**Kick-off memo: mecanum wheel robot car kit**

A chain of after-school robotics clubs wants a small robot car on mecanum wheels, to teach driving forwards, sideways and on the spot. The clubs run the cars themselves. Volunteers repair them with a screwdriver and small spanners, and each club pays for its own spares. They will take 5,000 cars a year.

**What the car must do**
- Carry 0.3 kg of add-ons, which clubs fix with M3 screws.
- Reach 0.5 m/s on fresh cells, on gritty hall floors.
- Weigh no more than 650 g ready to run.
- Fit a storage tray 220 mm long, 200 mm wide and 70 mm deep.
- Run at 6 V on AA cells (IEC R6), which clubs already stock. Volunteers change them after a session without disconnecting a lead.

**What it must fit**
- Its drives must interchange with the TT-pattern gear motors in the clubs' older cars. That means a 5.4 mm shaft with flats 3.7 mm apart and 8 mm long, at right angles to the motor, and two M3 mounting holes 17.5 mm apart, 20 mm from the shaft. At 6 V the wheel gets 200 rpm, and 0.078 N m at stall. Children will hold the wheels, so a stall must not strip anything.
- The electronics group supplies the controller. It is 95 by 58 mm, with M3 holes 72 by 50 mm apart. Parts stand up to 10 mm above the board and 4 mm below it.

**Cost and shop**

The car may cost us 35 dollars to make, of which the controller takes about 11. We are a plastics moulder with a small board shop. Our moulds take two slides at most. Assembly is by hand, and we have no plastics welding.

**Design reasoning**

**1. Loads that the brief implies**

I expect about 510 g for the car. With 0.3 kg on board that is 0.81 kg, or 8 N. The chassis has no springs, so on an uneven floor one diagonal pair can carry everything: 4 N on a wheel if the add-ons' weight is near the middle. On a mecanum wheel the contact point also wanders about 8 mm to either side of the middle as each slanted roller passes. I add that to every bending lever. The sums leave out the rollers' sideways push, which can add to the bending when the car pulls away hard.

Reaching 0.5 m/s in half a second takes 0.81 kg × 1 m/s² = 0.81 N, or 0.2 N × 30 mm = 6 N mm a wheel, plus roller friction. Stall gives 78 N mm, so a held wheel sizes the gears.

**2. Four drives round a core of cells and board**

Each wheel has its own drive, with the motor lying along the car and pointing inwards. Stood upright, a motor's tail would be 53 mm above the axle, and the 70 mm tray would leave room for a 34 mm wheel only.

The cells lie between the two rows of motors, with the controller above them on 30 mm standoffs.
- Side by side, board and holder need 58 + 59 = 117 mm where the holder alone takes 65. The car would grow from 181 to 233 mm wide, and the tray allows 200.
- Under the plate, a 14.3 mm cell would hang 2 mm off the floor.

The holder's top is 19 mm above the plate, which leaves 11 mm below the board. With 25 mm standoffs, the board's underside parts would leave 2 mm, too little for 1.4 mm leads to cross.

**3. Wheel size and roller pattern**

At 200 rpm, 0.5 m/s needs a 48 mm wheel, and the tray stops at 70 mm. I take 60 mm: π × 0.06 × 200 / 60 = 0.63 m/s.

Wheelbase is 130 mm and track 152 mm. The top rollers form an X seen from above. The floor forces then turn the car on a lever of (65 + 76) / √2 = 100 mm. With the hands swapped the lever is (76 − 65) / √2 = 8 mm, and the car would hardly turn.

**4. A wheel that moulds without skewed slides**

Nine rollers at 45° need eighteen slanted pin seats. A one-piece hub would need a slide for each, and we have two. So the wheel is two ABS flanges, whose seats open towards the wheel's middle plane and leave the mould in a straight pull. A spigot and key line the halves up, and two tapping screws close them, so a club can replace one roller.

Each roller is a polypropylene core with an elastomer tyre moulded over it, running on a 2 mm steel pin. Turned brass cores would weigh 36 × 0.75 cm³ × 8.5 = 230 g against 24 g, and put the car over 650 g. Ball bearings in 36 rollers would not suit the cost aim.

**5. A 48:1 gearbox on two axes**

The motor is a bought size 130, 1.5 A at stall. Its 8-tooth pinion drives a 32-tooth crown gear, which turns the drive through the right angle. Stages of 16/32, 16/32 and 12/36 follow: 4 × 2 × 2 × 3 = 48. Module 0.5 gives all three the same 12 mm centre distance, so one pin and the output axle carry every gear but the motor's pinion. Two stages of about 7:1 would need a 56-tooth wheel of 28 mm and so a case over 30 mm high, half of it below the axle. The case reaches over the plate, which lies only 12 mm below the axle.

At the brief's stall torque the last mesh carries 78 / 9 = 8.7 N. On a 2.5 mm face, with a form factor of 0.3, that is about 23 MPa. The motor's current points to more, as the check below shows. Acetal gears run on nylon ones throughout.

**6. A plastic output shaft**

The cost aim rules out a machined steel shaft. The wheel's end of the shaft is moulded in one with the output gear. A separate idle end is keyed to it by a 2 mm square steel axle. Both run directly in the ABS case.
- Shaft bending at the start of the flats: 4 N × 29 mm = 116 N mm, about 11 MPa.
- Wheel-side bearing: 12 N on 5.4 × 2.3 mm, about 1 MPa.

The two case halves are screwed together and keep most grit out. A TPU strap holds the motor, so a worn motor can be changed without opening the gears.

**7. Plate and brackets**

The chassis is one 108 × 88 × 1.6 mm sheet of copper-free laminate, which our board shop can drill and rout. Each side carries 4 N at up to 84 mm from the middle, 336 N mm. The worst-loaded section, through the slots near the middle, keeps 37 mm of material, so the stress there averages 21 MPa. It is higher beside the brackets, where the load enters. Stiffness matters more: a 1.0 mm sheet would bend four times as far.

Aluminium brackets, sawn from bar, carry the drives. Their tapped feet stand repeated unscrewing. Bending at the foot is 4 N × 51 mm = 204 N mm, about 6 MPa in the section through the lower bolt hole and the tapped holes. Close 3.1 mm eyes in the plate locate the screws and so set track and toe.

**8. Cells and leads**

Four AA cells in series give 6 V. I specify alkaline cells, at about 0.9 ohm together, because zinc-carbon cells sag further. Four motors starting together are 1 ohm, so they see 6 × 1 / 1.9 = 3.2 V at best. Even at the brief's stall torque, that leaves 30 to 40 N mm a wheel, against the 6 needed.

Eight motor leads and two supply leads end in the controller's screw terminals. None crosses a moving joint. Keepers on the straps relieve the motors' solder tags. Slack loops let the unscrewed board tip back for a change of cells.

**Making**
- Injection moulded: case halves, flanges and spoked centres (ABS); gears and shaft ends (acetal, nylon); couplings (nylon); straps (TPU); roller cores and battery holder (polypropylene). Walls have 0.7° of draft. The strap needs one slide and the holder two.
- Overmoulded: roller tyres (TPE).
- Drilled and routed: plate.
- Sawn, milled and tapped: motor brackets.
- Cold headed and hardened: square axles.
- Stamped: cell contacts. Coiled: cell springs.
- Bought: motors, pins, standoffs, eyelets, leads, screws, nuts and cells.
- Supplied by the electronics group: the controller with its terminals, headers and buttons.

**Assembly and service**
1. Press the axle into the idle end and the gear pin into the case base. Stack and grease the gears, then close the case with two screws.
2. Press the pinion on the motor, push the motor in, hook the strap on, solder on the two leads and bolt the drive to its bracket.
3. Push nine rollers into an inner flange, add the outer one and drive two screws.
4. Solder the springs and the supply leads to their contacts, fix the contacts in the holder with eyelets and screw the holder to the plate.
5. Fit the standoffs, then the drives, screwed on from below. Join the leads to the controller, put in the cells and screw the controller on.
6. Push on couplings, wheels and spoked centres, and drive the centre screws. Check the X from above.

One screw frees a wheel. Two screws from below and two leads free a whole corner.

**Check against the brief**
- Tray: met, 190 × 181 × 60 mm in 220 × 200 × 70 mm.
- Mass: to be tested; the estimate is 510 g.
- Payload of 0.3 kg: to be tested. The plastic output shafts are the limit: their 11 MPa leaves out the sharp step at the flats and fatigue, which must be worked out first.
- 0.5 m/s on fresh cells: to be tested. Four motors at 0.16 A unloaded cost 0.6 V, which leaves about 0.57 m/s before rolling drag.
- Interchangeable drives: hole pattern met, 17.5 mm apart and 20 mm from the shaft. The moulded shaft tapers by 0.2 mm over its flats, so the fit in older wheels is to be tested.
- 200 rpm and 0.078 N m: to be tested. They need a motor that gives 9,600 rpm and, at 65 % gear efficiency, 2.5 mN m.
- Held wheel: teeth to be tested, protection from burns missed. A jammed motor draws about 6 / 4.9 = 1.2 A and heats up. With 9,600 rpm on 6 V it gives about 5.3 mN m per ampere, so after friction some 170 N mm at the wheel, not 78, and about 50 MPa in the last mesh. Moist nylon yields near that, so the motor needs a weaker winding or the gears wider teeth before that test. Before release, the controller must be made to cut off a held motor before it can burn a child's finger, even when all four are held. Each then draws 6 / 1.9 / 4 = 0.8 A at most, about 2.8 / 4 = 0.7 A with the losses in board and leads, and less on worn cells. How it tells a held motor from one that starts or drives hard, and how soon it must act, has to be worked out with the electronics group; the model has no such cut-off. Whether it protects the child, and still rides out starts and hard driving, is then to be tested.
- Change of cells: to be tested. No lead comes off, but four board screws do; that is the price of the narrow layout.
- 6 V from AA cells: met, with four in series.
- Repair with a screwdriver and small spanners: met, with two ready-made spares. The battery holder's countersunk screws are cross-recessed, because socket heads would need a hex key. Its contacts are held by eyelets, and a bare new motor would need soldering. So we supply motors with strap, leads and pinion, and holders with contacts and supply leads. A club then pays for a whole holder when one contact fails.
- Controller mounting: holes met, at 72 × 50 mm. Under the board, leads are drawn up to 1.7 mm into the 4 mm kept for parts and must be laid lower.
- M3 add-ons: met by the 3.3 mm slots at the plate's ends. The holder and motors cover many of the others.
- Shop limits: met, with two slides at most and no welding.
- 35 dollars: not costed. Plain bearings, moulded shafts and a flat plate serve it. All but the controller has still to be costed against 24 dollars at 5,000 cars a year, and the hand work on 180,000 rollers timed.

Without springs, a wheel can lift on a rough floor and spoil sideways driving. How far the plate twists to follow the floor is to be worked out; if too little, one axle needs a pivot. There are no encoders, so distances are only as good as the timing. The rollers run on open pins, so their wear on gritty floors is to be tested.

design.py (build123d, millimetres) builds the pieces and their assembly, and ends with product, the parts list, where each made piece names the folder of its shop programs. Its other words: bodies: what moves as one, the first standing still; joins: how the copies of a body hold; joints: a tree, each at 0 in the pose drawn; flexible: thin and springy; couples: gears, screws, belts and cables; rolls: how it runs on the floor; cables: drawn only; order: each copy with the way it comes from, and how far; show: about six seconds of the product at work; set: formed after fitting; along: threaded on before the wire is fixed; carries: the load of its use; yearly: how many are made in a year; spec: the ratings, loads, sizes and flows of such a product; drives: what moves each axis; tools: tool points with their payload; tolerances: datums, sizes and fits that matter, by piece. Part 1 of 2:

FILE: design.py
import functools
import math

from build123d import *


# Layout: the car drives towards -x, its left side is -y
WHEELBASE, TRACK, WHEEL_D = 130, 152, 60
AXLE_Z = WHEEL_D / 2
GEARBOX_Y = 44.7
# name, side in x, side in y, lean of the first roller from the top towards the rear
CORNERS = [("front left", -1, -1, 27), ("front right", -1, 1, 193), ("rear right", 1, 1, 21), ("rear left", 1, -1, 18)]
DRAFT = 0.7  # on all moulded walls, shaft ends and hexagons
M3, M3_PITCH, M3_CLEAR = 3, 0.5, 3.2
SLIP, RUN, END_PLAY, LEAD_IN = 0.2, 0.15, 0.2, 0.3  # play between mouldings, of a moulding on steel and at each end of a gear or pin
PIN_D = 2  # ISO 2338 pins and the motor's shaft
PIN_RUN, PIN_SEAT, PIN_TIGHT = PIN_D + RUN, PIN_D + 0.05, PIN_D - 0.02

# Chassis plate
PLATE_L, PLATE_W, PLATE_T, PLATE_TOP = 108, 88, 1.6, 18
PLATE_BOW, PLATE_CORNER, SLOT_W = 2, 5, 3.3
POST_X, POST_Y, POST_H, POST_AF, POST_STUD = 36, 25, 30, 5, 6
CABLE_HOLE = (36, 16.5, 4.8)
END_SLOT, SIDE_SLOT = 9.5, 9
BRACKET_SLOTS = ((14.5, 30.5), (19.5, 30.5))
BRACKET_EYE = 3.1  # each of these slots ends under the bracket in a close eye for its screw, which sets track and toe
KINKED_SLOT = ((41, 13), (41, 9.5), (35, 3.5))
SIDE_SLOTS = ((39.3, 14, 34), (32.5, 3, 22))
DECK_SLOTS = ((0, 7, 27), (7.5, 3, 27), (15, 10, 27), (23, 3, 27))  # under the holder

# Motor bracket
BRACKET_W, BRACKET_H, BRACKET_T = 14.287, 24, 4.5  # the width is that of 9/16 inch bar
FOOT_PITCH, FOOT_THREAD, FOOT_DRILL, FOOT_MOUTH, M3_TAP_DRILL = 8, 6, 8, 3.4, 2.5

# TT gearbox: x from the output axis to the nose, z along the output axis towards the wheel
CASE_NOSE, CASE_REAR, CASE_H, CASE_T = 11.2, -26, 22.4, 18.8
CASE_WALL, CASE_CORNER, CASE_EDGE = 1.2, 4.5, 0.5
MOUNT_X, MOUNT_PITCH, MOUNT_BOSS = -20, 17.5, 5.4
TAB_L, TAB_W, TAB_T, TAB_HOLE = 5, 5, 2.6, 2.6
SOCKET_END, SOCKET_D, SOCKET_T = -37, 22.2, 17.4
LUG_X, LUG_L, LUG_W, LUG_H, LUG_LIP = -30.4, 1.8, 3.4, 2.1, 1.2
LOCATOR_D, LOCATOR_H = 4.2, 2
PEGS, PEG_D, PEG_H, PEG_BOSS = ((8.3, 8.3), (-23.8, 8.9)), 1.6, 2.2, 3.8
CASE_SCREW, CASE_SCREW_SEAT = (-23, 5.3), 7.5
CASE_SCREW_BOSS, CASE_SCREW_DEEP = 5, 7.2
SCREW_2_HEAD, SCREW_2_CLEAR, SCREW_2_PILOT = 4.1, 2.2, 1.6
SHAFT_D, SHAFT_FLATS, SHAFT_END, SHAFT_FLAT_L = 5.4, 3.7, 18.3, 8  # TT output shaft
BEARING_D, BEARING_Z = 8, 6.8  # a boss inside each half lengthens the shaft's bearing
MOTOR_PLAY, NOSE_PLAY = 0.1, 0.05  # of the motor's can and nose in their seats
CASE_FLOOR = CASE_T / 2 - CASE_WALL
BRACKET_X, BRACKET_Y = WHEELBASE / 2 + MOUNT_X, GEARBOX_Y - CASE_T / 2 - BRACKET_T / 2

# Gear train, 48:1: teeth, profile shift, tip and root radius
# The teeth are long: the spur stages' contact ratio is 1.8 and 1.6, and 1.3 with all running play taken up
MODULE, PRESSURE_ANGLE, BACKLASH = 0.5, 20, 0.1
MOTOR_PINION, PINION, LAST_PINION = (8, 0.5, 2.7, 1.65), (16, 0.25, 4.7, 3.4), (12, 0.4, 3.7, 2.5)
WHEEL, LAST_WHEEL, CROWN_TEETH = (32, -0.25, 8.5, 7.2), (36, -0.4, 9.4, 8.2), 32
GEAR_PIN_X = -MODULE * (PINION[0] + WHEEL[0]) / 2
LAST_STAGE, STAGE, CROWN_STAGE = LAST_WHEEL[0] / LAST_PINION[0], WHEEL[0] / PINION[0], CROWN_TEETH / MOTOR_PINION[0]
CROWN_R, CROWN_TOOTH_H = 8.9, 1.05
CROWN_TOOTH = ((7.8, 0.95, 0.35), (8.8, 1.5, 0.22))  # radius, and width at root and tip, of a face tooth's inner and outer end
CROWN_Z = (-5.2, -4.2, -2.8, 1.3)  # hub, disc, pinion, top; the hub stands on its seat
CROWN_PAD_D, CROWN_PAD_GAP = 2.4, 0.05  # behind the mesh, it keeps the crown from tipping away from the motor's pinion
CROWN_COLLAR_H = 0.5  # the third gear's hub bears on it, so that its gate passes well above the crown's pinion
SECOND_Z = (-1.1, -0.9, 1.1, 5)
THIRD_Z = (1.9, 3.1, 4.8, 7.7)
OUTPUT_Z = (5.2, BEARING_Z - END_PLAY, 7.7)  # wheel, web that bears on the boss, top of the rim
HUB_D, SECOND_HUB_D, COLLAR_D, OUTPUT_RECESS_D = 4.6, 5.2, 7, 8.8
AXLE_AF, AXLE_D, AXLE_L, AXLE_PRESS, AXLE_POINT = 2, 2.5, 20, 0.1, 0.4
AXLE_CORNER = 0.4  # the second gear runs on these radii, which blend into the flats and leave no edge
GEAR_PIN_L, GEAR_PIN_FROM = 18, -8.4
SHAFT_PILOT, SHAFT_PILOT_L = 1.7, 7.2
PINION_FROM, PINION_L = 4.2, 4  # pressed on the shaft's fine straight knurl, 2.04 over its crests
PINION_BORE, PINION_BORE_TOL = 1.96, 0.035
GATE_R, OUTPUT_GATE_R = 3.8, 6.3  # each gear is gated on its wheel's underside, off its thrust faces
GATE_POCKET_D, GATE_POCKET_H = 1.8, 0.6  # sinks the gate's vestige where another gear runs close by

# Size 130 motor: z from its front face along the shaft
MOTOR_D, MOTOR_FLATS, MOTOR_L, CAN_L, CAN_WALL, CAP_EDGE = 20, 15, 25, 20.5, 0.6, 2.2
MOTOR_NOSE, MOTOR_TAIL, MOTOR_SHAFT = (6, 1.6), (9.8, 2), (-27.4, 8.8)
BRUSH_X, BRUSH_Z, BRUSH_OUT, BRUSH_T, BRUSH_W = 5, -22, 10.2, 0.3, 2
MAGNET_R, MAGNET_ARC, WINDING_Z, STACK_Z = 6.8, 90, (-15.5, -2.5), (-13.5, -4.5)
POLES, ROTOR_R, SHOE_T, POLE_GAP, COIL, COMMUTATOR_D = 3, 6.4, 1, 2, (5.8, 4.6), 4
CAP_WALL, CAP_ROOM, CRIMP_W, CRIMP_L, CRIMP_IN, BUSH_D, ROTOR_PLAY = 2.2, 3, 2.4, 2, 1, 2.05, 0.1

# Motor strap, in the gearbox's frame
STRAP_T, STRAP_TIP, STRAP_W, STRAP_END_W, STRAP_WINDOW = 1.1, -28, 9.5, 13, (-36.5, 5)
BAND_X, BAND_L, BAND_PROUD, STRAP_CORNER = -41, 2.6, 0.8, 3.4
STRAP_STRETCH = 0.4  # moulded so much short of its lugs
LEAD_D, KEEPER_W, KEEPER_SEAT, KEEPER_MOUTH = 1.4, 3.2, 1.3, 1  # a keeper grips each lead beside its solder tag
LEAD_OUT = BRUSH_OUT + LEAD_D / 2

# Wheel: z from its middle plane outwards
ROLLERS, ROLLER_ANGLE, ROLLER_D, ROLLER_END_D, ROLLER_L = 9, 45, 12, 9.35, 24
ROLLER_CIRCLE = (WHEEL_D - ROLLER_D) / 2
CORE_D, CORE_END_D, CORE_NOSE_D, CORE_L, CORE_LAND, ROLLER_PIN_L = 7, 6.4, 5, 24.6, 6, 30
LOBE_FACE, LOBE_WIDEST, WHEEL_FACE = 12.5, 8.8, 14.6
# height, radius between the lobes, radius on a lobe, angle of the lobe from its roller
LOBE_ROWS = [(4.5, 22.9, 24.5, 21.5), (6.5, 23.9, 28.2, 21.5), (LOBE_WIDEST, 24.2, 29.4, 21.5), (11, 23.6, 28.7, 21.5),
             (12.6, 22.4, 26.9, 22), (13.7, 21, 24.3, 22.5), (14.3, 19.6, 21.2, 23), (WHEEL_FACE, 18.2, 18.2, 23)]
LOBE_SHAPE = (0, 0.07, 0.5, 0.88, 1, 0.88, 0.5, 0.07)  # share of a lobe's height, through one pitch
ROLLER_ROOM = ((LOBE_FACE, 5.45), (-1, 6.75))  # along the roller, radius
DRUM_R, DRUM_BORE_R, SPIGOT_H, SPIGOT_PLAY, KEY_W = 17.2, 15.6, 4.2, 0.3, 3  # spigot and key engage before the roller pins do
PIN_PINCH, SEAT_FLARE = 0.06, 0.4  # the inner flange's seats hold the pins up while the outer one goes on; each seat has a funnel
HOLLOW = ((22, 9.8), (17.4, 12.4))  # roof of the cored ring behind the lobes
DISH_R, DISH_Z, DISH_MOUTH_R, OUTER_WEB = 14.4, 11, 17.6, (2.5, 4)
RECESS_R, INNER_WEB = 16, (7.4, 9)
HEX_AF, HEX_SLEEVE = 6.7, 10
HEX_SOCKET = HEX_AF + SLIP
WHEEL_SCREW_R = 12.7
WELL_D, WELL_FOOT, WELL_SEAT, BOSS_D = 6.4, 4.6, 6, 4.4
CENTRE_D, CENTRE_H, CENTRE_CROWN, CENTRE_FLOOR, CENTRE_RIM = 28.5, 7, 0.8, 1.5, 1.6
CENTRE_HUB, CENTRE_BORE, CENTRE_CLEAR = 7.6, 5.4, 2.4
SPOKES, SPOKE_FORK, SPOKE_KNEE, SPOKE_SPREAD = 5, 6.6, 8.2, 17
SPOKE_W = 1  # the thinnest rib that fills
COUPLING_D, COUPLING_L, COUPLING_HEX_L = 8.8, 11.8, 12.6
RIB_D, RIB_OFF, RIB_CRUSH = 1.2, 1.2, 0.03  # crush ribs, in pairs on the flats, make it a push fit on the shaft and in the wheel
WHEEL_OUT = TRACK / 2 - GEARBOX_Y
COUPLING_FLOOR = SHAFT_END - WHEEL_OUT + INNER_WEB[1]

# Battery holder for four IEC R6 (AA) cells, z from the plate
CELL_D, CELL_L, CELL_PITCH, CELL_Z = 14.3, 50.3, 15.7, 12
HOLDER_X = -1.5
HOLDER_W, HOLDER_H, HOLDER_WALL = 64.5, 19, 1.3
HOLDER_SIDE_H, HOLDER_SCOOP = 14, (26, 4.6)
HOLDER_SCREW_Y, DIVIDER_L, DIVIDER_T, DIVIDER_TOP = 15, 20, 1.1, 14.5
BARB_L, BARB_WINDOW, BARB_Z = 10, 5.8, (14.9, 16.2, 18.8)  # foot, crest and tip
BARB_REACH = (1.9, 1.4, 1.4, 1.9)  # over each cell: all four mouths are about 13 wide, against 13.7 of the thinnest cell
LIP_X, LIP_L, LIP_REACH, LIP_Z = 21.5, 6, 0.45, (12.6, 13.7)  # on the side walls, opposite the outer barbs; foot and crest
RAMP_W, RAMP_REACH, RAMP_Z, RAMP_ANGLE = 1.4, 1.6, 15, 23  # beside each plus contact, it leads the cell's shoulder in
CONTACT_T, CONTACT_H, CONTACT_END, LINK_CORNER = 0.3, 9, 4.5, 2
TAG_W, TAG_L, TAG_CORNER, TAG_EYE, TAG_EYE_Y = 3, 6, 0.8, 1.5, 9
RIVET_D, RIVET_BORE, RIVET_HOLE, RIVET_HEAD, RIVET_CURL = 2, 1.4, 2.1, (5, 0.9), (3.2, 0.4)  # eyelets; the head keeps an IEC R6 cell with the shortest nub off the ramp
SPRING_D, SPRING_WIRE, SPRING_L, SPRING_FREE, SPRING_COILS = 7, 0.6, 4.5, 8, 3  # it bears within the smallest minus contact of an IEC R6 cell
HOLDER_IN = 2 * CONTACT_T + SPRING_L + CELL_L + RIVET_HEAD[1]
HOLDER_FLOOR = CELL_Z - CELL_D / 2

# Controller
BOARD_L, BOARD_W, BOARD_T, BOARD_CORNER = 95, 58, 1.6, 3
BOARD_Z = PLATE_TOP + POST_H
BOARD_TOP = BOARD_Z + BOARD_T
MOTOR_TERMINAL, SUPPLY_TERMINAL = (21.8, 24.8), (43.2, 16.2)
USB_A, USB_C, SWITCH = (-40.8, 8.7), (44.3, -2.4), (43.3, -16.3)
TERMINAL_PITCH, TERMINAL_DEEP, TERMINAL_H, ENTRY_Z = 5.08, 7.6, 10, 3.4
CAGE_W, CAGE_DEEP, CAGE_H, CAGE_SCREW = 3.4, 4, 5.8, 3.6
HEADER_X, HEADER_YS, HEADER_PITCH, HEADER_WAYS = -21.5, (21.34, 18.8, 16.26), 2.54, 8
HEADER_H, HEADER_PIN, HEADER_PIN_L, HEADER_GRIP = 2.5, 0.64, 8.5, 0.02
SOLDER_D, SOLDER_H = 1.7, 0.3  # the joint on each pad, in a channel under the strip
BUTTON_L, BUTTON_W, BUTTON_H = 4.4, 3.4, 2.5
TEST_BUTTON, BUTTON_PITCH = (-6.5, 25), 5.1
BUTTONS = [(-43.3, -20.7, 0), (-43.3, -25.5, 0), (-25, 8.7, 90), (-17, 8.7, 90)]  # boot, reset and two for the user
BUTTONS += [(TEST_BUTTON[0] + k * BUTTON_PITCH, side * TEST_BUTTON[1], 90) for side in (-1, 1) for k in range(4)]
SUPPLY_VOLTS, STALL_AMPS = 6, 1.5

ON_FLOOR = (Align.CENTER, Align.CENTER, Align.MIN)
QUADRANTS = [(sx, sy) for _, sx, sy, _ in CORNERS]
TAPER = math.tan(math.radians(DRAFT))


def polar(r, angle):
    return Vector(r, 0).rotate(Axis.Z, angle)


def turned(*profile):
    """A solid of revolution about z from (radius, z) corners."""
    with BuildPart(mode=Mode.PRIVATE) as solid:
        with BuildSketch(Plane.XZ):
            Polygon(*profile, align=None)
        revolve(axis=Axis.Z)
    return solid.part


def post(d, root, tip):
    """A drafted round boss or core pin about z, d across at its root."""
    return turned((0, root), (d / 2, root), (d / 2 - TAPER * abs(tip - root), tip), (0, tip))


def rod(d, start, end):
    return turned((0, start), (d / 2, start), (d / 2, end), (0, end))


def bore(d, mouth, end):
    """A straight bore about z with a lead-in at its mouth."""
    return turned((0, mouth), (d / 2 + LEAD_IN, mouth), (d / 2, mouth + math.copysign(LEAD_IN, end - mouth)), (d / 2, end), (0, end))


def drill_point(d):
    return d / 2 / math.tan(math.radians(59))


def mirrored(part):
    with BuildPart() as other_hand:
        add(mirror(part, Plane.XZ, mode=Mode.PRIVATE))
    return other_hand.part


# ---------------------------------------------------------------- chassis

def plate_slots():
    """The centre line of each slot."""
    outer, inner = BRACKET_X + FOOT_PITCH / 2, BRACKET_X - FOOT_PITCH / 2
    quarter = [[(x, a), (x, b)] for x, (a, b) in zip((outer, inner), BRACKET_SLOTS)]
    quarter += [list(KINKED_SLOT)] + [[(a, y), (b, y)] for y, a, b in SIDE_SLOTS + DECK_SLOTS]
    quarter += [[(outer, -END_SLOT), (outer, END_SLOT)], [(-SIDE_SLOT, SIDE_SLOTS[0][0]), (SIDE_SLOT, SIDE_SLOTS[0][0])]]
    lines = {frozenset(line): line for sx, sy in QUADRANTS for line in ([(sx * x, sy * y) for x, y in q] for q in quarter)}
    return list(lines.values())


def plate_holes():
    """x, y and diameter of each round hole."""
    holes = [(sx * x, sy * y, d) for x, y, d in ((POST_X, POST_Y, M3_CLEAR), CABLE_HOLE) for sx, sy in QUADRANTS]
    holes += [(sx * BRACKET_X + side * FOOT_PITCH / 2, sy * BRACKET_Y, BRACKET_EYE) for sx, sy in QUADRANTS for side in (-1, 1)]
    return holes + [(HOLDER_X, side * HOLDER_SCREW_Y, M3_CLEAR) for side in (-1, 1)]


def plate_outline():
    x, y = PLATE_L / 2 - PLATE_BOW, PLATE_W / 2
    with BuildSketch(mode=Mode.PRIVATE) as outline:
        with BuildLine():
            for s in (-1, 1):
                ThreePointArc((s * x, -y), (s * PLATE_L / 2, 0), (s * x, y))
                Line((-x, s * y), (x, s * y))
        make_face()
        fillet(outline.vertices(), PLATE_CORNER)
    return outline.sketch


def make_plate():
    with BuildPart() as plate:
        with BuildSketch():
            add(plate_outline())
            for line in plate_slots():
                for a, b in zip(line, line[1:]):
                    SlotCenterPoint((Vector(a) + Vector(b)) / 2, b, SLOT_W, mode=Mode.SUBTRACT)
            for x, y, d in plate_holes():
                with Locations((x, y)):
                    Circle(d / 2, mode=Mode.SUBTRACT)
        extrude(amount=PLATE_T)
    return plate.part


def make_bracket():
    """Stands on z = 0; the cross holes match the TT gearbox's, 17.5 apart."""
    with BuildPart() as bracket:
        Box(BRACKET_W, BRACKET_T, BRACKET_H, align=ON_FLOOR)
        with BuildSketch(Plane.XZ):
            with Locations((0, BRACKET_H / 2)), GridLocations(0, MOUNT_PITCH, 1, 2):
                Circle(M3_CLEAR / 2)
        extrude(amount=BRACKET_T, both=True, mode=Mode.SUBTRACT)
        with GridLocations(FOOT_PITCH, 0, 2, 1):
            add(turned((0, 0), (FOOT_MOUTH / 2, 0), (M3 / 2, (FOOT_MOUTH - M3) / 2), (M3 / 2, FOOT_THREAD), (M3_TAP_DRILL / 2, FOOT_THREAD),
                       (M3_TAP_DRILL / 2, FOOT_DRILL), (0, FOOT_DRILL + drill_point(M3_TAP_DRILL))), mode=Mode.SUBTRACT)
    return bracket.part


def make_board():
    with BuildPart() as board:
        with BuildSketch():
            RectangleRounded(BOARD_L, BOARD_W, BOARD_CORNER)
            with GridLocations(2 * POST_X, 2 * POST_Y, 2, 2):
                Circle(M3_CLEAR / 2, mode=Mode.SUBTRACT)
        extrude(amount=BOARD_T)
    return board.part


# ---------------------------------------------------------------- gearbox

def double_d(d, flats):
    """A circle with two flats that face y."""
    with BuildSketch(mode=Mode.PRIVATE) as section:
        Circle(d / 2)
        Rectangle(2 * d, flats, mode=Mode.INTERSECT)
    return section.sketch


def case_outline(inset):
    with BuildSketch(mode=Mode.PRIVATE) as outline:
        with Locations(((CASE_NOSE + CASE_REAR) / 2, 0)):
            Rectangle(CASE_NOSE - CASE_REAR - 2 * inset, CASE_H - 2 * inset)
        fillet(outline.vertices().group_by(Axis.X)[-1], CASE_CORNER - inset)
    return outline.sketch


def both_sides(*places):
    return Locations(*[(x, side * y) for x, y in places for side in (-1, 1)])


def socket_solid(d, flats, start, end):
    """The upper half of a double-D prism along x, with drafted ends."""
    with BuildPart(mode=Mode.PRIVATE) as prism:
        with BuildSketch(Plane.YZ.offset(start - 1)):
            add(double_d(d, flats))
        extrude(amount=end - start + 2)
        with BuildSketch(Plane.XZ):
            Polygon((start, 0), (end, 0), (end - TAPER * d, d), (start + TAPER * d, d), align=None)
        extrude(amount=d, both=True, mode=Mode.INTERSECT)
    return prism.part


def lug_window():
    """The opening through which the mould forms the underside of the strap's hook."""
    with BuildPart(mode=Mode.PRIVATE) as window:
        with Locations((LUG_X, 0, MOTOR_FLATS / 2 - 1)):
            Box(LUG_LIP + 0.4, LUG_W + 1, (SOCKET_T - MOTOR_FLATS) / 2 + 1 + STRAP_T + 0.1, align=(Align.MIN, Align.CENTER, Align.MIN))
    return window.part


@functools.cache
def case_shell():
    """What both halves share, lying on the parting plane z = 0."""
    with BuildPart(mode=Mode.PRIVATE) as room:
        extrude(case_outline(CASE_WALL), amount=CASE_FLOOR, taper=DRAFT)
        with both_sides(PEGS[0]):
            add(post(PEG_BOSS, CASE_FLOOR, 0), mode=Mode.SUBTRACT)
        with both_sides((MOUNT_X, MOUNT_PITCH / 2)):
            add(post(MOUNT_BOSS, CASE_FLOOR, 0), mode=Mode.SUBTRACT)
        with both_sides(CASE_SCREW, (CASE_SCREW[0], MOUNT_PITCH / 2)):
            add(post(CASE_SCREW_BOSS, CASE_FLOOR, 0), mode=Mode.SUBTRACT)
    with BuildPart(mode=Mode.PRIVATE) as shell:
        extrude(case_outline(0), amount=CASE_T / 2, taper=DRAFT)
        fillet(shell.edges().group_by(Axis.Z)[-1].filter_by(lambda e: e.center().X > CASE_REAR + 1), CASE_EDGE)
        add(socket_solid(SOCKET_D - 0.1, SOCKET_T, SOCKET_END, CASE_REAR + 0.5))
        with Locations((CASE_NOSE - 0.5, 0)):
            Box(TAB_L + 0.5, TAB_W, TAB_T / 2, align=(Align.MIN, Align.CENTER, Align.MIN))
        with BuildSketch(Plane.XZ):
            foot, lip, top = SOCKET_T / 2 - 0.5, SOCKET_T / 2 + STRAP_T + 0.1, SOCKET_T / 2 + LUG_H
            Polygon((LUG_X - LUG_L, foot), (LUG_X, foot), (LUG_X, lip), (LUG_X + LUG_LIP, lip), (LUG_X + LUG_LIP, top), (LUG_X - LUG_L / 2, top), (LUG_X - LUG_L, lip), align=None)
        extrude(amount=LUG_W / 2, both=True)
        add(max(room.solids(), key=lambda s: s.volume), mode=Mode.SUBTRACT)
        add(socket_solid(MOTOR_D + MOTOR_PLAY, MOTOR_FLATS + MOTOR_PLAY, SOCKET_END - 1, CASE_REAR + 0.05), mode=Mode.SUBTRACT)
        add(lug_window(), mode=Mode.SUBTRACT)
        with Locations((CASE_REAR, 0)):
            Cylinder((MOTOR_NOSE[0] + NOSE_PLAY) / 2, 3 * CASE_WALL, rotation=(0, 90, 0), mode=Mode.SUBTRACT)
        add(post(BEARING_D, CASE_FLOOR + 0.5, BEARING_Z))
        add(bore(SHAFT_D + SLIP, BEARING_Z, CASE_T), mode=Mode.SUBTRACT)
        with Locations((CASE_NOSE + TAB_L / 2, 0)):
            add(rod(TAB_HOLE, 0, TAB_T), mode=Mode.SUBTRACT)
        with both_sides((MOUNT_X, MOUNT_PITCH / 2)):
            add(post(M3_CLEAR + 0.1, 0, CASE_T / 2), mode=Mode.SUBTRACT)
    return shell.part


def make_case_cover():
    """The half towards the wheel: locating boss, peg holes and the sunk screw heads."""
    with BuildPart() as cover:
        add(case_shell())
        with Locations((GEAR_PIN_X, 0)):
            add(post(LOCATOR_D, CASE_FLOOR + 0.5, CASE_T / 2 + LOCATOR_H))
            add(rod(HUB_D, THIRD_Z[-1] + END_PLAY, CASE_FLOOR + 0.5))
            add(bore(PIN_SEAT, THIRD_Z[-1] + END_PLAY, GEAR_PIN_FROM + GEAR_PIN_L + END_PLAY), mode=Mode.SUBTRACT)
        with both_sides(CASE_SCREW):
            add(rod(SCREW_2_HEAD + 1.6, CASE_SCREW_SEAT - 1, CASE_FLOOR + 0.5))
            add(post(SCREW_2_CLEAR + 0.2, 0, CASE_SCREW_SEAT), mode=Mode.SUBTRACT)
            add(rod(SCREW_2_HEAD, CASE_SCREW_SEAT, CASE_T), mode=Mode.SUBTRACT)
        with both_sides(*PEGS):
            add(post(PEG_D + SLIP + 2 * TAPER * PEG_H, 0, CASE_SCREW_SEAT - 1), mode=Mode.SUBTRACT)
    return cover.part


def make_case_base():
    """The half towards the bracket: pegs, the screws' pilot holes, the gear pin's seat and the crown's pad."""
    seat, disc = CROWN_Z[:2]
    with BuildPart() as base:
        add(case_shell().rotate(Axis.X, 180))
        with both_sides(*PEGS):
            add(turned((0, -1), (PEG_D / 2, -1), (PEG_D / 2, PEG_H - 0.3), (PEG_D / 2 - 0.3, PEG_H), (0, PEG_H)))
        with both_sides(CASE_SCREW):
            add(bore(SCREW_2_PILOT, 0, -CASE_SCREW_DEEP), mode=Mode.SUBTRACT)
        with Locations((GEAR_PIN_X, 0)):
            add(post(HUB_D, -CASE_FLOOR - 0.5, seat))
            add(bore(PIN_TIGHT, seat, GEAR_PIN_FROM), mode=Mode.SUBTRACT)
        with Locations((GEAR_PIN_X - CROWN_R + CROWN_PAD_D / 4, 0)):
            add(post(CROWN_PAD_D, -CASE_FLOOR - 0.5, disc - CROWN_PAD_GAP))
    return base.part


def gear_outline(gear, first=0.0):
    """Involute teeth; the first one stands that many pitches from +x. The backlash comes off the wheels."""
    teeth, shift, tip, root = gear
    angle, pitch_r = math.radians(PRESSURE_ANGLE), MODULE * teeth / 2
    base = pitch_r * math.cos(angle)
    thickness = MODULE * (math.pi / 2 + 2 * shift * math.tan(angle)) - (BACKLASH if shift < 0 else 0)
    involute = lambda a: math.tan(a) - a
    half = lambda r: math.degrees(thickness / (2 * pitch_r) + involute(angle) - involute(math.acos(min(base / r, 1))))
    start = base if base > root + 0.1 else root
    flank = (start, (start + tip) / 2, tip)
    edges = []
    for k in range(teeth):
        middle, step = (k + first) * 360 / teeth, 360 / teeth
        rise, fall = ([polar(r, middle + side * half(r)) for r in flank[::-side]] for side in (-1, 1))
        foot, heel, next_foot = (polar(root, middle + a) for a in (-half(start), half(start), step - half(start)))
        edges += [Edge.make_three_point_arc(*rise), Edge.make_line(rise[-1], fall[0]), Edge.make_three_point_arc(*fall), Edge.make_line(heel, next_foot)]
        if start > root:
            edges += [Edge.make_line(foot, rise[0]), Edge.make_line(fall[-1], heel)]
    return Face(Wire(edges))


def toothed(gear, start, end, first=0.0):
    return Solid.extrude(gear_outline(gear, first).moved(Pos(0, 0, start)), (0, 0, end - start))


def make_motor_pinion():
    with BuildPart() as pinion:
        add(toothed(MOTOR_PINION, 0, PINION_L, 0.5))
        add(bore(PINION_BORE, 0, PINION_L), mode=Mode.SUBTRACT)
    return pinion.part


def make_crown_gear():
    hub, disc, face, top = CROWN_Z
    with BuildPart(mode=Mode.PRIVATE) as tooth:
        for r, root, tip in CROWN_TOOTH:
            with BuildSketch(Plane.YZ.offset(r)):
                Polygon((-root / 2, face), (root / 2, face), (tip / 2, face + CROWN_TOOTH_H), (-tip / 2, face + CROWN_TOOTH_H), align=None)
        loft(ruled=True)
    with BuildPart() as gear:
        add(turned((0, hub), (HUB_D / 2, hub), (HUB_D / 2, disc), (CROWN_R, disc), (CROWN_R, face), (0, face)))
        with PolarLocations(0, CROWN_TEETH):
            add(tooth.part)
        add(toothed(PINION, face, top, 0.5))
        add(rod(HUB_D, top, top + CROWN_COLLAR_H))
        add(bore(PIN_RUN, hub, top + CROWN_COLLAR_H), mode=Mode.SUBTRACT)
    return gear.part


def compound_gear(levels, pinion, hub_d, runs_on):
    hub, wheel, face, top = levels
    with BuildPart() as gear:
        add(rod(hub_d, hub, wheel))
        add(toothed(WHEEL, wheel, face))
        add(toothed(pinion, face, top, 0.5))
        add(bore(runs_on + RUN, hub, top), mode=Mode.SUBTRACT)
    return gear.part


def gate_pocket(r, face):
    """In a gear's underside, r from its axis."""
    mouth, floor = GATE_POCKET_D / 2, face + GATE_POCKET_H
    return turned((0, face), (mouth, face), (mouth - 0.1, floor), (0, floor)).moved(Pos(r, 0))


def make_second_gear():
    with BuildPart() as gear:
        add(compound_gear(SECOND_Z, PINION, SECOND_HUB_D, AXLE_D))
        add(gate_pocket(GATE_R, SECOND_Z[1]), mode=Mode.SUBTRACT)
    return gear.part


def make_third_gear():
    return compound_gear(THIRD_Z, LAST_PINION, HUB_D, PIN_D)


def axle_seat():
    """The square hole in the output gear, and turned over in the idle shaft."""
    with BuildPart(mode=Mode.PRIVATE) as seat:
        with BuildSketch(Plane.XY.offset(OUTPUT_Z[0])):
            RectangleRounded(AXLE_AF - AXLE_PRESS, AXLE_AF - AXLE_PRESS, AXLE_CORNER - AXLE_PRESS / 2)
        extrude(amount=AXLE_L / 2 - OUTPUT_Z[0])
    return seat.part


def axle_profile():
    half = [(AXLE_D / 2, AXLE_L / 2 - AXLE_POINT), (AXLE_D / 2 - AXLE_POINT, AXLE_L / 2), (0, AXLE_L / 2)]
    return [(r, -z) for r, z in half[::-1]] + half


def make_axle():
    """Keys both ends of the shaft together; their collars trap them in the case."""
    with BuildPart() as axle:
        add(turned(*axle_profile()))
        with BuildSketch():
            RectangleRounded(AXLE_AF, AXLE_AF, AXLE_CORNER)
        extrude(amount=AXLE_L, both=True, mode=Mode.INTERSECT)
    return axle.part


def shaft_stub():
    """One end of the TT shaft, 5.4 across with 3.7 flats, from its collar outwards."""
    shoulder = SHAFT_END - SHAFT_FLAT_L
    with BuildPart(mode=Mode.PRIVATE) as stub:
        with BuildSketch(Plane.XY.offset(shoulder)):
            add(double_d(SHAFT_D, SHAFT_FLATS))
        extrude(amount=SHAFT_FLAT_L, taper=DRAFT)
        chamfer(stub.edges().group_by(Axis.Z)[-1], 0.3)
        add(rod(SHAFT_D, OUTPUT_Z[1], shoulder))
        add(post(SHAFT_PILOT, SHAFT_END, SHAFT_END - SHAFT_PILOT_L), mode=Mode.SUBTRACT)
    return stub.part


def make_output_gear():
    wheel, web, rim = OUTPUT_Z
    with BuildPart() as gear:
        add(toothed(LAST_WHEEL, wheel, rim))
        add(post(OUTPUT_RECESS_D, rim, web), mode=Mode.SUBTRACT)
        add(shaft_stub())
        add(axle_seat(), mode=Mode.SUBTRACT)
        add(gate_pocket(OUTPUT_GATE_R, wheel), mode=Mode.SUBTRACT)
    return gear.part


def make_idle_shaft():
    collar, top = -OUTPUT_Z[1], SECOND_Z[0] - END_PLAY
    with BuildPart() as shaft:
        add(shaft_stub().rotate(Axis.X, 180))
        add(rod(COLLAR_D, collar, collar + 1))
        add(post(SECOND_HUB_D, collar + 1, top))
        add(post(AXLE_D + RUN, top, -OUTPUT_Z[0]), mode=Mode.SUBTRACT)
        add(axle_seat().rotate(Axis.X, 180), mode=Mode.SUBTRACT)
    return shaft.part


def strap_room():
    """What the strap wraps: the motor's can and, beyond it, the socket."""
    end = CASE_REAR - MOTOR_L
    with BuildPart(mode=Mode.PRIVATE) as room:
        with BuildSketch(Plane.YZ.offset(end)):
            add(double_d(MOTOR_D + 0.05, MOTOR_FLATS + 0.05))
        extrude(amount=SOCKET_END - end + 2, taper=-DRAFT)
        fillet(room.edges().group_by(Axis.X)[0], CAP_EDGE)
        with BuildSketch(Plane.XZ):
            flat, wide = MOTOR_FLATS / 2, SOCKET_T / 2 + 0.02
            Polygon((BAND_X, -flat), (SOCKET_END - 0.2, -wide), (CASE_REAR + 5, -wide - 0.2), (CASE_REAR + 5, wide + 0.2), (SOCKET_END - 0.2, wide), (BAND_X, flat), align=None)
        extrude(amount=MOTOR_D / 2 + 1, both=True)
        with Locations((end, 0)):
            Cylinder(MOTOR_TAIL[0] / 2 + 0.1, 4 * STRAP_T, rotation=(0, 90, 0))
    return room.part


def make_strap():
    end, flat, wide = CASE_REAR - MOTOR_L - STRAP_T, MOTOR_FLATS / 2 + STRAP_T + 0.1, SOCKET_T / 2 + STRAP_T + 0.05
    with BuildPart() as strap:
        with BuildSketch(Plane.XZ) as side:
            upper = [(STRAP_TIP, wide), (SOCKET_END - 0.5, wide), (BAND_X - 0.5, flat + 0.15), (end, flat)]
            Polygon(*upper, (end - 0.15, 0), *[(x, -z) for x, z in upper[::-1]], align=None)
            fillet(side.vertices().filter_by(lambda v: abs(v.X - end) < 0.01), STRAP_CORNER)
        extrude(amount=STRAP_END_W / 2, both=True)
        with BuildSketch() as plan:
            half = [(STRAP_TIP, STRAP_W / 2), (SOCKET_END, STRAP_W / 2), (BAND_X, STRAP_END_W / 2), (end - 1, STRAP_END_W / 2)]
            Polygon(*half, *[(x, -y) for x, y in half[::-1]], align=None)
            fillet(plan.vertices().group_by(Axis.X)[-1], 1.5)
            with Locations(((STRAP_WINDOW[0] + LUG_X - STRAP_STRETCH) / 2, 0)):
                RectangleRounded(LUG_X - STRAP_STRETCH - STRAP_WINDOW[0], STRAP_WINDOW[1], 0.5, mode=Mode.SUBTRACT)
        extrude(amount=SOCKET_T, both=True, mode=Mode.INTERSECT)
        with BuildSketch(Plane.YZ.offset(BAND_X)):
            add(double_d(MOTOR_D + 2 * STRAP_T + 0.3, 2 * (flat + BAND_PROUD)))
            with Locations((0, -LEAD_OUT)), GridLocations(2 * BRUSH_X, 0, 2, 1):
                with Locations((0, -0.9)):
                    Rectangle(KEEPER_W, LEAD_OUT + 0.9 - flat, align=(Align.CENTER, Align.MIN))
                Circle(KEEPER_SEAT / 2, mode=Mode.SUBTRACT)
                Rectangle(KEEPER_MOUTH, LEAD_D, align=(Align.CENTER, Align.MAX), mode=Mode.SUBTRACT)
        extrude(amount=-BAND_L)
        add(strap_room(), mode=Mode.SUBTRACT)
        with Locations((CASE_REAR + BRUSH_Z, 0, -flat)), GridLocations(0, STRAP_END_W, 1, 2):  # clears the solder tags
            Box(3, STRAP_END_W - 2 * BRUSH_X + 0.8, 4, mode=Mode.SUBTRACT)
    return strap.part


# ---------------------------------------------------------------- size 130 motor, bought

def motor_section(inset=0.0):
    return double_d(MOTOR_D - 2 * inset, MOTOR_FLATS - 2 * inset)


def make_motor_can():
    with BuildPart() as can:
        extrude(motor_section(), amount=-CAN_L)
        fillet(can.edges().group_by(Axis.Z)[-1], 0.8)
        extrude(motor_section(CAN_WALL).moved(Pos(0, 0, -CAN_WALL)), amount=-CAN_L, mode=Mode.SUBTRACT)
        add(rod(MOTOR_NOSE[0], -CAN_WALL, MOTOR_NOSE[1]))
        add(rod(BUSH_D, -CAN_WALL, MOTOR_NOSE[1]), mode=Mode.SUBTRACT)
        with Locations((0, 0, -CAN_L)), GridLocations(MOTOR_D, 0, 2, 1):
            Box(3, CRIMP_W + 1.2, CRIMP_L, align=ON_FLOOR, mode=Mode.SUBTRACT)
        with BuildSketch(Plane.XZ):  # a tab on each side is bent in at the end cap's slot
            r, root = MOTOR_D / 2 - 0.1, CRIMP_L - CAN_L
            Polygon((r - CAN_WALL, root + 0.3), (r - CAN_WALL - CRIMP_IN, -CAN_L), (r - CRIMP_IN, -CAN_L), (r, root + 0.3), align=None)
            mirror(about=Plane.YZ)
        extrude(amount=CRIMP_W / 2 - 0.2, both=True)
    return can.part


def make_motor_magnet():
    (start, end), outside = WINDING_Z, MOTOR_D / 2 - CAN_WALL
    with BuildPart() as magnet:  # ferrite arc
        with BuildSketch(Plane.XZ):
            Polygon((MAGNET_R, start), (outside, start), (outside, end), (MAGNET_R, end), align=None)
        revolve(axis=Axis.Z, revolution_arc=MAGNET_ARC)
    return magnet.part


def make_motor_cap():
    tail = -MOTOR_L - MOTOR_TAIL[1]
    with BuildPart() as cap:
        extrude(motor_section().moved(Pos(0, 0, -CAN_L)), amount=CAN_L - MOTOR_L)
        fillet(cap.edges().group_by(Axis.Z)[0], CAP_EDGE)
        add(turned((0, -MOTOR_L), (MOTOR_TAIL[0] / 2, -MOTOR_L), (MOTOR_TAIL[0] / 2, tail + 0.4), (MOTOR_TAIL[0] / 2 - 0.4, tail), (0, tail)))
        extrude(motor_section(CAP_WALL).moved(Pos(0, 0, -CAN_L)), amount=-CAP_ROOM, mode=Mode.SUBTRACT)
        add(rod(BUSH_D, tail, -CAN_L), mode=Mode.SUBTRACT)
        with Locations((0, 0, -MOTOR_L)), GridLocations(MOTOR_D, 0, 2, 1):
            Box(CAP_WALL, CRIMP_W, MOTOR_L, align=ON_FLOOR, mode=Mode.SUBTRACT)
        with Locations((0, -MOTOR_FLATS / 2, BRUSH_Z)), GridLocations(2 * BRUSH_X, 0, 2, 1):
            Box(BRUSH_T, 8, BRUSH_W, mode=Mode.SUBTRACT)
    return cap.part


def make_motor_brush():
    """Solder tag and the leaf that bears on the commutator; the second one is turned over."""
    tag, leaf = BRUSH_X - BRUSH_T / 2, COMMUTATOR_D / 2 + 0.02
    inside = [(leaf, 1.5), (leaf, -1.1), (tag, -4.1), (tag, -BRUSH_OUT)]
    with BuildPart() as brush:
        with BuildSketch():
            Polygon(*inside, *[(x + BRUSH_T, y) for x, y in inside[::-1]], align=None)
        extrude(amount=BRUSH_W / 2, both=True)
    return brush.part


def make_motor_rotor():
    with BuildPart() as rotor:  # three wound poles and the commutator
        add(rod(PIN_D, *MOTOR_SHAFT))  # the knurl under the pinion is drawn plain
        with BuildSketch(Plane.XY.offset(STACK_Z[0])):
            Circle(ROTOR_R)
            Circle(ROTOR_R - SHOE_T, mode=Mode.SUBTRACT)
            with PolarLocations(ROTOR_R, POLES, 180 / POLES):
                Rectangle(3 * SHOE_T, POLE_GAP, mode=Mode.SUBTRACT)
        extrude(amount=STACK_Z[1] - STACK_Z[0])
        with BuildSketch(Plane.XY.offset(WINDING_Z[0])):
            with PolarLocations((ROTOR_R - SHOE_T) / 2, POLES):
                RectangleRounded(*COIL, 1.5)
        extrude(amount=WINDING_Z[1] - WINDING_Z[0])
        add(rod(COMMUTATOR_D, ROTOR_PLAY - CAN_L - CAP_ROOM, -CAN_WALL - ROTOR_PLAY))
    return rotor.part


# ---------------------------------------------------------------- mecanum wheel

def roller_plane(along=0.0, hand=1):
    """Square to the first roller's axis; x points away from the wheel's axis."""
    lean = math.radians(ROLLER_ANGLE)
    return Plane((ROLLER_CIRCLE, 0, 0), x_dir=(1, 0, 0), z_dir=(0, hand * math.sin(lean), math.cos(lean))).offset(along)


def make_roller_core():
    """Its swell keys the tyre; the bore opens from a straight land towards both ends."""
    mouth = PIN_RUN / 2 + TAPER * (CORE_L - CORE_LAND) / 2
    half = [(CORE_END_D / 2, ROLLER_L / 2), (CORE_NOSE_D / 2, ROLLER_L / 2), (CORE_NOSE_D / 2, CORE_L / 2), (mouth + 0.3, CORE_L / 2), (mouth, CORE_L / 2 - 0.3), (PIN_RUN / 2, CORE_LAND / 2)]
    with BuildPart() as core:
        with BuildSketch(Plane.XZ):
            Polygon((CORE_D / 2, 0), *half, *[(r, -z) for r, z in half[::-1]], align=None)
        revolve(axis=Axis.Z)
    return core.part


def make_roller_tyre():
    end = ROLLER_L / 2
    with BuildPart() as tyre:
        with BuildSketch(Plane.XZ) as section:
            with BuildLine():
                ThreePointArc((ROLLER_END_D / 2, -end), (ROLLER_D / 2, 0), (ROLLER_END_D / 2, end))
                Polyline((ROLLER_END_D / 2, end), (CORE_END_D / 2, end), (CORE_D / 2, 0), (CORE_END_D / 2, -end), (ROLLER_END_D / 2, -end))
            make_face()
            fillet(section.vertices().group_by(Axis.X)[-1], 0.4)
        revolve(axis=Axis.Z)
    return tyre.part


@functools.cache
def flange_skin():
    """The domed face with its nine thumb-shaped lobes."""
    steps = len(LOBE_SHAPE)
    count = ROLLERS * steps
    with BuildPart(mode=Mode.PRIVATE) as skin:
        for z, valley, crest, angle in LOBE_ROWS:
            points = [polar(valley + (crest - valley) * LOBE_SHAPE[k % steps], angle + (k - steps / 2) * 360 / count) for k in range(count)]
            with BuildSketch(Plane.XY.offset(z)):
                add(Face(Wire([Edge.make_spline(points, periodic=True, parameters=list(range(count + 1)))])))
        loft()
    return skin.part


def u_section(r, out, down):
    """Round where it wraps a roller, open outwards and towards the wheel's middle."""
    with BuildSketch(mode=Mode.PRIVATE) as section:
        with BuildLine():
            RadiusArc((-r, 0), (0, -r), -r)
            Polyline((0, -r), (out, -r), (out, down), (-r, down), (-r, 0))
        make_face()
    return section.sketch


@functools.cache
def flange_hollows(seat_d):
    """A room for each roller, a seat with a funnel for each pin's end, and the cored ring behind the lobes."""
    with BuildPart(mode=Mode.PRIVATE) as room:
        for along, r in ROLLER_ROOM:
            with BuildSketch(roller_plane(along)):
                add(u_section(r, r + 3, 12))
        loft()
    end, r = ROLLER_PIN_L / 2 + END_PLAY, seat_d / 2
    half = [(r, 0), (r + 0.01, 0.5), (r + SEAT_FLARE, 2.2), (r + SEAT_FLARE + 0.1, 8)]
    with BuildPart(mode=Mode.PRIVATE) as seat:
        with BuildSketch(roller_plane(end)):
            Circle(r)
            Polygon(*half, *[(-x, y) for x, y in half[::-1]], align=None)
        extrude(amount=LOBE_FACE - 1 - end)
        corner = roller_plane(end).from_local_coords((0, r))
        split(bisect_by=Plane(corner, z_dir=(0, -1, -TAPER)))
    with BuildPart(mode=Mode.PRIVATE) as hollows:
        (outer, eave), (inner, ridge) = HOLLOW
        add(turned((inner - TAPER * (ridge + 1), -1), (outer + TAPER * (eave + 1), -1), (outer, eave), (inner + 1.2, ridge), (inner, ridge)))
        with PolarLocations(0, ROLLERS):
            add(room.part)
            add(seat.part)
    return hollows.part


def hex_prism(across, start, end, draft=0.0):
    with BuildPart(mode=Mode.PRIVATE) as prism:
        with BuildSketch(Plane.XY.offset(start)):
            RegularPolygon(across / 2, 6, major_radius=False)
        extrude(amount=end - start, taper=draft)
    return prism.part


def wheel_screws():
    return GridLocations(0, 2 * WHEEL_SCREW_R, 1, 2)


@functools.cache
def outer_flange_body():
    """The outer flange before its rollers' rooms are cored."""
    under, over = OUTER_WEB
    inside, spigot = DISH_R - 0.2, DRUM_BORE_R - SPIGOT_PLAY / 2
    with BuildPart(mode=Mode.PRIVATE) as flange:
        add(flange_skin())
        add(turned((0, under), (inside - 0.1, under), (inside, -SPIGOT_H), (spigot - 0.4, -SPIGOT_H), (spigot - TAPER * SPIGOT_H, 0.6 - SPIGOT_H), (spigot, 0),
                   (DRUM_R + 0.5, 0), (DRUM_R + 0.5, 6), (0, 6)))
        with BuildSketch(Plane.XZ):
            with BuildLine():
                Polyline((DISH_MOUTH_R, WHEEL_FACE), (DISH_MOUTH_R, WHEEL_FACE + 1), (0, WHEEL_FACE + 1), (0, over), (DISH_R - TAPER * (DISH_Z - over), over), (DISH_R, DISH_Z))
                RadiusArc((DISH_R, DISH_Z), (DISH_MOUTH_R, WHEEL_FACE), 7)
            make_face()
        revolve(axis=Axis.Z, mode=Mode.SUBTRACT)
        add(rod(HEX_SLEEVE, 0, over))
        add(hex_prism(HEX_SOCKET - 2 * TAPER * INNER_WEB[1], 0, over, DRAFT), mode=Mode.SUBTRACT)
        with wheel_screws():
            add(post(BOSS_D, under, -WELL_FOOT))
            add(bore(SCREW_2_PILOT, -WELL_FOOT, under), mode=Mode.SUBTRACT)
        with BuildSketch(Plane.YZ.offset(DISH_R)):
            key = (KEY_W + SLIP) / 2
            half = [(key + 0.5, -SPIGOT_H), (key + TAPER * SPIGOT_H, 0.8 - SPIGOT_H), (key, 0)]
            Polygon(*half, *[(-y, z) for y, z in half[::-1]], align=None)
        extrude(amount=2, both=True, mode=Mode.SUBTRACT)
    return flange.part


@functools.cache
def inner_flange_body():
    """The inner flange before its rollers' rooms are cored; its key clocks the outer one."""
    under, over = INNER_WEB
    with BuildPart(mode=Mode.PRIVATE) as flange:
        add(flange_skin())
        add(rod(2 * DRUM_R + 1, 0, 6))
        add(post(2 * DRUM_BORE_R, 0, under), mode=Mode.SUBTRACT)
        add(turned((0, over), (RECESS_R - 0.2, over), (RECESS_R, WHEEL_FACE + 1), (0, WHEEL_FACE + 1)), mode=Mode.SUBTRACT)
        add(post(HEX_SLEEVE + 0.2, under, 0))
        add(hex_prism(HEX_SOCKET - 2 * TAPER * over, 0, over, -DRAFT), mode=Mode.SUBTRACT)
        add(hex_prism(HEX_SOCKET - 0.2, over - LEAD_IN, over, -45), mode=Mode.SUBTRACT)
        with BuildSketch(Plane.XY.offset(under)):
            with Locations((DRUM_BORE_R, 0)):
                Rectangle(2.4, KEY_W + 0.15)
        extrude(amount=-under, taper=DRAFT)
        with wheel_screws():
            add(post(WELL_D, under, WELL_FOOT))
            add(rod(SCREW_2_CLEAR, WELL_FOOT, over), mode=Mode.SUBTRACT)
            add(post(SCREW_2_HEAD + 0.1, over, WELL_SEAT), mode=Mode.SUBTRACT)
    return flange.part

@functools.cache
def make_outer_flange_rh():
    with BuildPart() as flange:
        add(outer_flange_body())
        add(flange_hollows(PIN_RUN), mode=Mode.SUBTRACT)
    return flange.part


@functools.cache
def make_inner_flange_rh():
    with BuildPart() as flange:
        add(inner_flange_body())
        add(flange_hollows(PIN_D - PIN_PINCH), mode=Mode.SUBTRACT)
    return flange.part


def make_outer_flange_lh():
    return mirrored(make_outer_flange_rh())


def make_inner_flange_lh():
    return mirrored(make_inner_flange_rh())


def make_spoked_centre():
    r, top = CENTRE_D / 2, CENTRE_H + CENTRE_CROWN
    with BuildSketch(Plane.XY.offset(CENTRE_FLOOR), mode=Mode.PRIVATE) as windows:
        Circle(r - CENTRE_RIM)
        Circle(CENTRE_HUB / 2, mode=Mode.SUBTRACT)
        for turn in range(0, 360, 360 // SPOKES):
            bars = [(polar(2, turn), polar(SPOKE_FORK, turn))]
            for side in (-1, 1):
                knee = polar(SPOKE_KNEE, turn + side * SPOKE_SPREAD)
                bars += [(polar(SPOKE_FORK, turn), knee), (knee, polar(r, turn + side * SPOKE_SPREAD))]
            for a, b in bars:
                SlotCenterPoint((a + b) / 2, b, SPOKE_W + 0.1, mode=Mode.SUBTRACT)
    with BuildPart() as centre:
        add(turned((0, 0), (r - 0.4, 0), (r - 0.1, 0.3), (r, CENTRE_H - 0.3), (r - 0.3, CENTRE_H), (r - CENTRE_RIM, CENTRE_H), (CENTRE_HUB / 2 - 0.3, top), (0, top)))
        for window in windows.sketch.faces():
            extrude(window, amount=top, dir=(0, 0, 1), taper=-DRAFT, mode=Mode.SUBTRACT)
        add(post(CENTRE_BORE, top, CENTRE_FLOOR), mode=Mode.SUBTRACT)
        add(rod(CENTRE_CLEAR, 0, top), mode=Mode.SUBTRACT)
    return centre.part


def crush_rib(root, tip):
    """Along z, drafted like the face that it presses on, with a lead-in at its tip."""
    r, nose = RIB_D / 2, math.copysign(1, tip - root)
    slim = r - TAPER * (abs(tip - root) - 1)
    return turned((0, root), (r, root), (slim, tip - nose), (slim - 0.2, tip), (0, tip))


def make_coupling():
    """z = 0 is the shoulder under the wheel; the socket takes the TT shaft."""
    shaft_round, shaft_flat = (size / 2 - TAPER * SHAFT_FLAT_L for size in (SHAFT_D, SHAFT_FLATS))  # at the socket's floor
    sunk = RIB_D / 2 - RIB_CRUSH
    with BuildPart() as coupling:
        add(hex_prism(HEX_AF, 0, COUPLING_HEX_L, DRAFT))
        chamfer(coupling.edges().group_by(Axis.Z)[-1], 0.5)
        add(turned((0, 0), (COUPLING_D / 2, 0), (COUPLING_D / 2, -1), (COUPLING_D / 2 - 0.2, -COUPLING_L), (0, -COUPLING_L)))
        with BuildSketch(Plane.XY.offset(-COUPLING_L)):
            add(double_d(SHAFT_D + SLIP, SHAFT_FLATS + SLIP))
        extrude(amount=COUPLING_L + COUPLING_FLOOR, taper=DRAFT, mode=Mode.SUBTRACT)
        chamfer(coupling.faces().sort_by(Axis.Z)[0].inner_wires()[0].edges(), 0.3)
        with GridLocations(2 * RIB_OFF, 2 * (shaft_flat + sunk), 2, 2):
            add(crush_rib(COUPLING_FLOOR, 0.5 - COUPLING_L))
        with GridLocations(2 * (shaft_round + sunk), 0, 2, 1):
            add(crush_rib(COUPLING_FLOOR, 0.5 - COUPLING_L))
        with PolarLocations(HEX_SOCKET / 2 - sunk, 3, 30), GridLocations(0, 2 * RIB_OFF, 1, 2):
            add(crush_rib(0, INNER_WEB[1] - 1))
        add(turned((0, COUPLING_FLOOR), (CENTRE_CLEAR / 2, COUPLING_FLOOR), (CENTRE_CLEAR / 2 + 0.25, COUPLING_HEX_L), (0, COUPLING_HEX_L)), mode=Mode.SUBTRACT)
    return coupling.part


# ---------------------------------------------------------------- battery holder

CELL_YS = [(k - 1.5) * CELL_PITCH for k in range(4)]
PLUS_ENDS = (1, -1, 1, -1)  # of each cell: at the front (-1) or rear (1) wall
SIDE_Y = HOLDER_W / 2 - HOLDER_WALL


def dividers():
    return GridLocations(HOLDER_IN / 2, CELL_PITCH, 2, 3)


def barb_window():
    """The room under a divider's barbs, open through the floor."""
    with BuildPart(mode=Mode.PRIVATE) as window:
        with BuildSketch(Plane.YZ):
            Polygon((-BARB_WINDOW / 2, 0), (BARB_WINDOW / 2, 0), (BARB_WINDOW / 2 - 0.7, BARB_Z[1]), (0.7 - BARB_WINDOW / 2, BARB_Z[1]), align=None)
        extrude(amount=BARB_L / 2, both=True)
    return window.part


def barb(left, right):
    """The cells on either side snap in under it; it has room to bend over the other one."""
    foot, crest, tip = BARB_Z
    half = lambda reach: [(DIVIDER_T / 2 - 0.1, HOLDER_FLOOR - HOLDER_WALL), (DIVIDER_T / 2, foot), (reach, crest), (DIVIDER_T / 2 - 0.1, tip)]
    with BuildPart(mode=Mode.PRIVATE) as solid:
        with BuildSketch(Plane.YZ):
            Polygon(*half(right), *[(-y, z) for y, z in half(left)[::-1]], align=None)
        extrude(amount=BARB_L / 2, both=True)
    return solid.part


def lips():
    """On the side walls' inner faces; y points outwards."""
    return Locations(*[Rot(0, 0, turn) * Pos(x, SIDE_Y) for turn in (0, 180) for x in (-LIP_X, LIP_X)])


def lip():
    with BuildPart(mode=Mode.PRIVATE) as solid:
        with BuildSketch(Plane.YZ):
            Polygon((-LIP_REACH, HOLDER_FLOOR), (0.3, HOLDER_FLOOR), (0.3, HOLDER_SIDE_H), (0.15 - LIP_REACH, HOLDER_SIDE_H), (-LIP_REACH, LIP_Z[1]), align=None)
        extrude(amount=LIP_L / 2, both=True)
    return solid.part


def lip_window():
    """The room under a lip, open through the floor."""
    foot, crest = LIP_Z
    with BuildPart(mode=Mode.PRIVATE) as window:
        with BuildSketch(Plane.YZ):
            Polygon((-2.2, 0), (TAPER * foot, 0), (0, foot), (-LIP_REACH, crest), (-1.6, crest), align=None)
        extrude(amount=LIP_L / 2, both=True)
    return window.part


def ramp():
    """On an end wall, x pointing into the holder: it presses the cell back on its spring until the nub is over the contact."""
    with BuildPart(mode=Mode.PRIVATE) as rib:
        with BuildSketch(Plane.XY.offset(HOLDER_FLOOR)):
            with Locations((RAMP_REACH + TAPER * (RAMP_Z - HOLDER_FLOOR), 0)):
                Rectangle(RAMP_REACH + HOLDER_WALL / 2, RAMP_W, align=(Align.MAX, Align.CENTER))
        extrude(amount=HOLDER_H - HOLDER_FLOOR, taper=DRAFT)
        split(bisect_by=Plane((RAMP_REACH, 0, RAMP_Z), z_dir=Vector(-1, 0, 0).rotate(Axis.Y, -RAMP_ANGLE)))
    return rib.part


def make_holder():
    length, inner_w = HOLDER_IN + 2 * HOLDER_WALL, 2 * SIDE_Y
    under, lean = HOLDER_FLOOR - HOLDER_WALL, 2 * TAPER * (CELL_Z - HOLDER_FLOOR)
    with BuildPart() as holder:
        with BuildSketch():
            RectangleRounded(length + 2 * TAPER * CELL_Z, HOLDER_W + 0.2, 1.2)
        extrude(amount=HOLDER_H, taper=DRAFT)
        with BuildSketch(Plane.XY.offset(HOLDER_FLOOR)):
            Rectangle(HOLDER_IN - lean, inner_w - lean)
        extrude(amount=HOLDER_H, taper=-DRAFT, mode=Mode.SUBTRACT)
        with BuildSketch():
            Rectangle(HOLDER_IN, inner_w)
        extrude(amount=under, taper=DRAFT, mode=Mode.SUBTRACT)
        with BuildSketch(Plane.XZ):
            end, (scoop, dip) = HOLDER_IN / 2 - 0.5, HOLDER_SCOOP
            half = [(end, HOLDER_H + 1), (end - 2, HOLDER_SIDE_H), (scoop / 2 + dip, HOLDER_SIDE_H), (scoop / 2, HOLDER_SIDE_H - dip)]
            Polygon(*half, *[(-x, z) for x, z in half[::-1]], align=None)
        extrude(amount=HOLDER_W, both=True, mode=Mode.SUBTRACT)
        with BuildSketch(Plane.XY.offset(HOLDER_FLOOR)):
            with dividers():
                Rectangle(DIVIDER_L, DIVIDER_T)
        extrude(amount=DIVIDER_TOP - HOLDER_FLOOR, taper=DRAFT)
        with dividers():
            add(barb_window(), mode=Mode.SUBTRACT)
        for y, left, right in zip(CELL_YS, BARB_REACH, BARB_REACH[1:]):
            with Locations((0, y + CELL_PITCH / 2)), GridLocations(HOLDER_IN / 2, 0, 2, 1):
                add(barb(left, right))
        with lips():
            add(lip())
            add(lip_window(), mode=Mode.SUBTRACT)
        for end, y in zip(PLUS_ENDS, CELL_YS):
            with Locations(Pos(end * HOLDER_IN / 2, y + CONTACT_END + SLIP + RAMP_W / 2) * Rot(0, 0, 90 + 90 * end)):
                add(ramp())
        with GridLocations(0, 2 * HOLDER_SCREW_Y, 1, 2):
            add(post(8, under + 0.5, 0))
            add(turned((0, 0), (1.6, 0), (1.6, HOLDER_FLOOR - 1.55), (3.15, HOLDER_FLOOR), (0, HOLDER_FLOOR)), mode=Mode.SUBTRACT)  # ISO 7046 M3
        with BuildSketch(Plane.YZ):
            with Locations(*[(y, CELL_Z) for y in CELL_YS]):
                Circle(RIVET_HOLE / 2)
        extrude(amount=length, both=True, mode=Mode.SUBTRACT)
    return holder.part


def make_link_contact():
    with BuildPart() as contact:  # joins two cells in series
        with BuildSketch():
            RectangleRounded(CELL_PITCH + 2 * CONTACT_END, CONTACT_H, LINK_CORNER)
            with GridLocations(CELL_PITCH, 0, 2, 1):
                Circle(RIVET_HOLE / 2, mode=Mode.SUBTRACT)
        extrude(amount=CONTACT_T)
    return contact.part


def make_end_contact():
    with BuildPart() as contact:  # its tag takes a supply lead
        with BuildSketch() as outline:
            Rectangle(2 * CONTACT_END, CONTACT_H)
            Rectangle(TAG_W, CONTACT_H / 2 + TAG_L, align=(Align.CENTER, Align.MIN))
            fillet(outline.vertices(), TAG_CORNER)
            Circle(RIVET_HOLE / 2, mode=Mode.SUBTRACT)
            with Locations((0, TAG_EYE_Y)):
                Circle(TAG_EYE / 2, mode=Mode.SUBTRACT)
        extrude(amount=CONTACT_T)
    return contact.part


def make_spring():
    with BuildPart() as spring:
        with BuildSketch():
            Circle(SPRING_D / 2)
            Circle(SPRING_D / 2 - SPRING_WIRE, mode=Mode.SUBTRACT)
        extrude(amount=SPRING_L)
    return spring.part
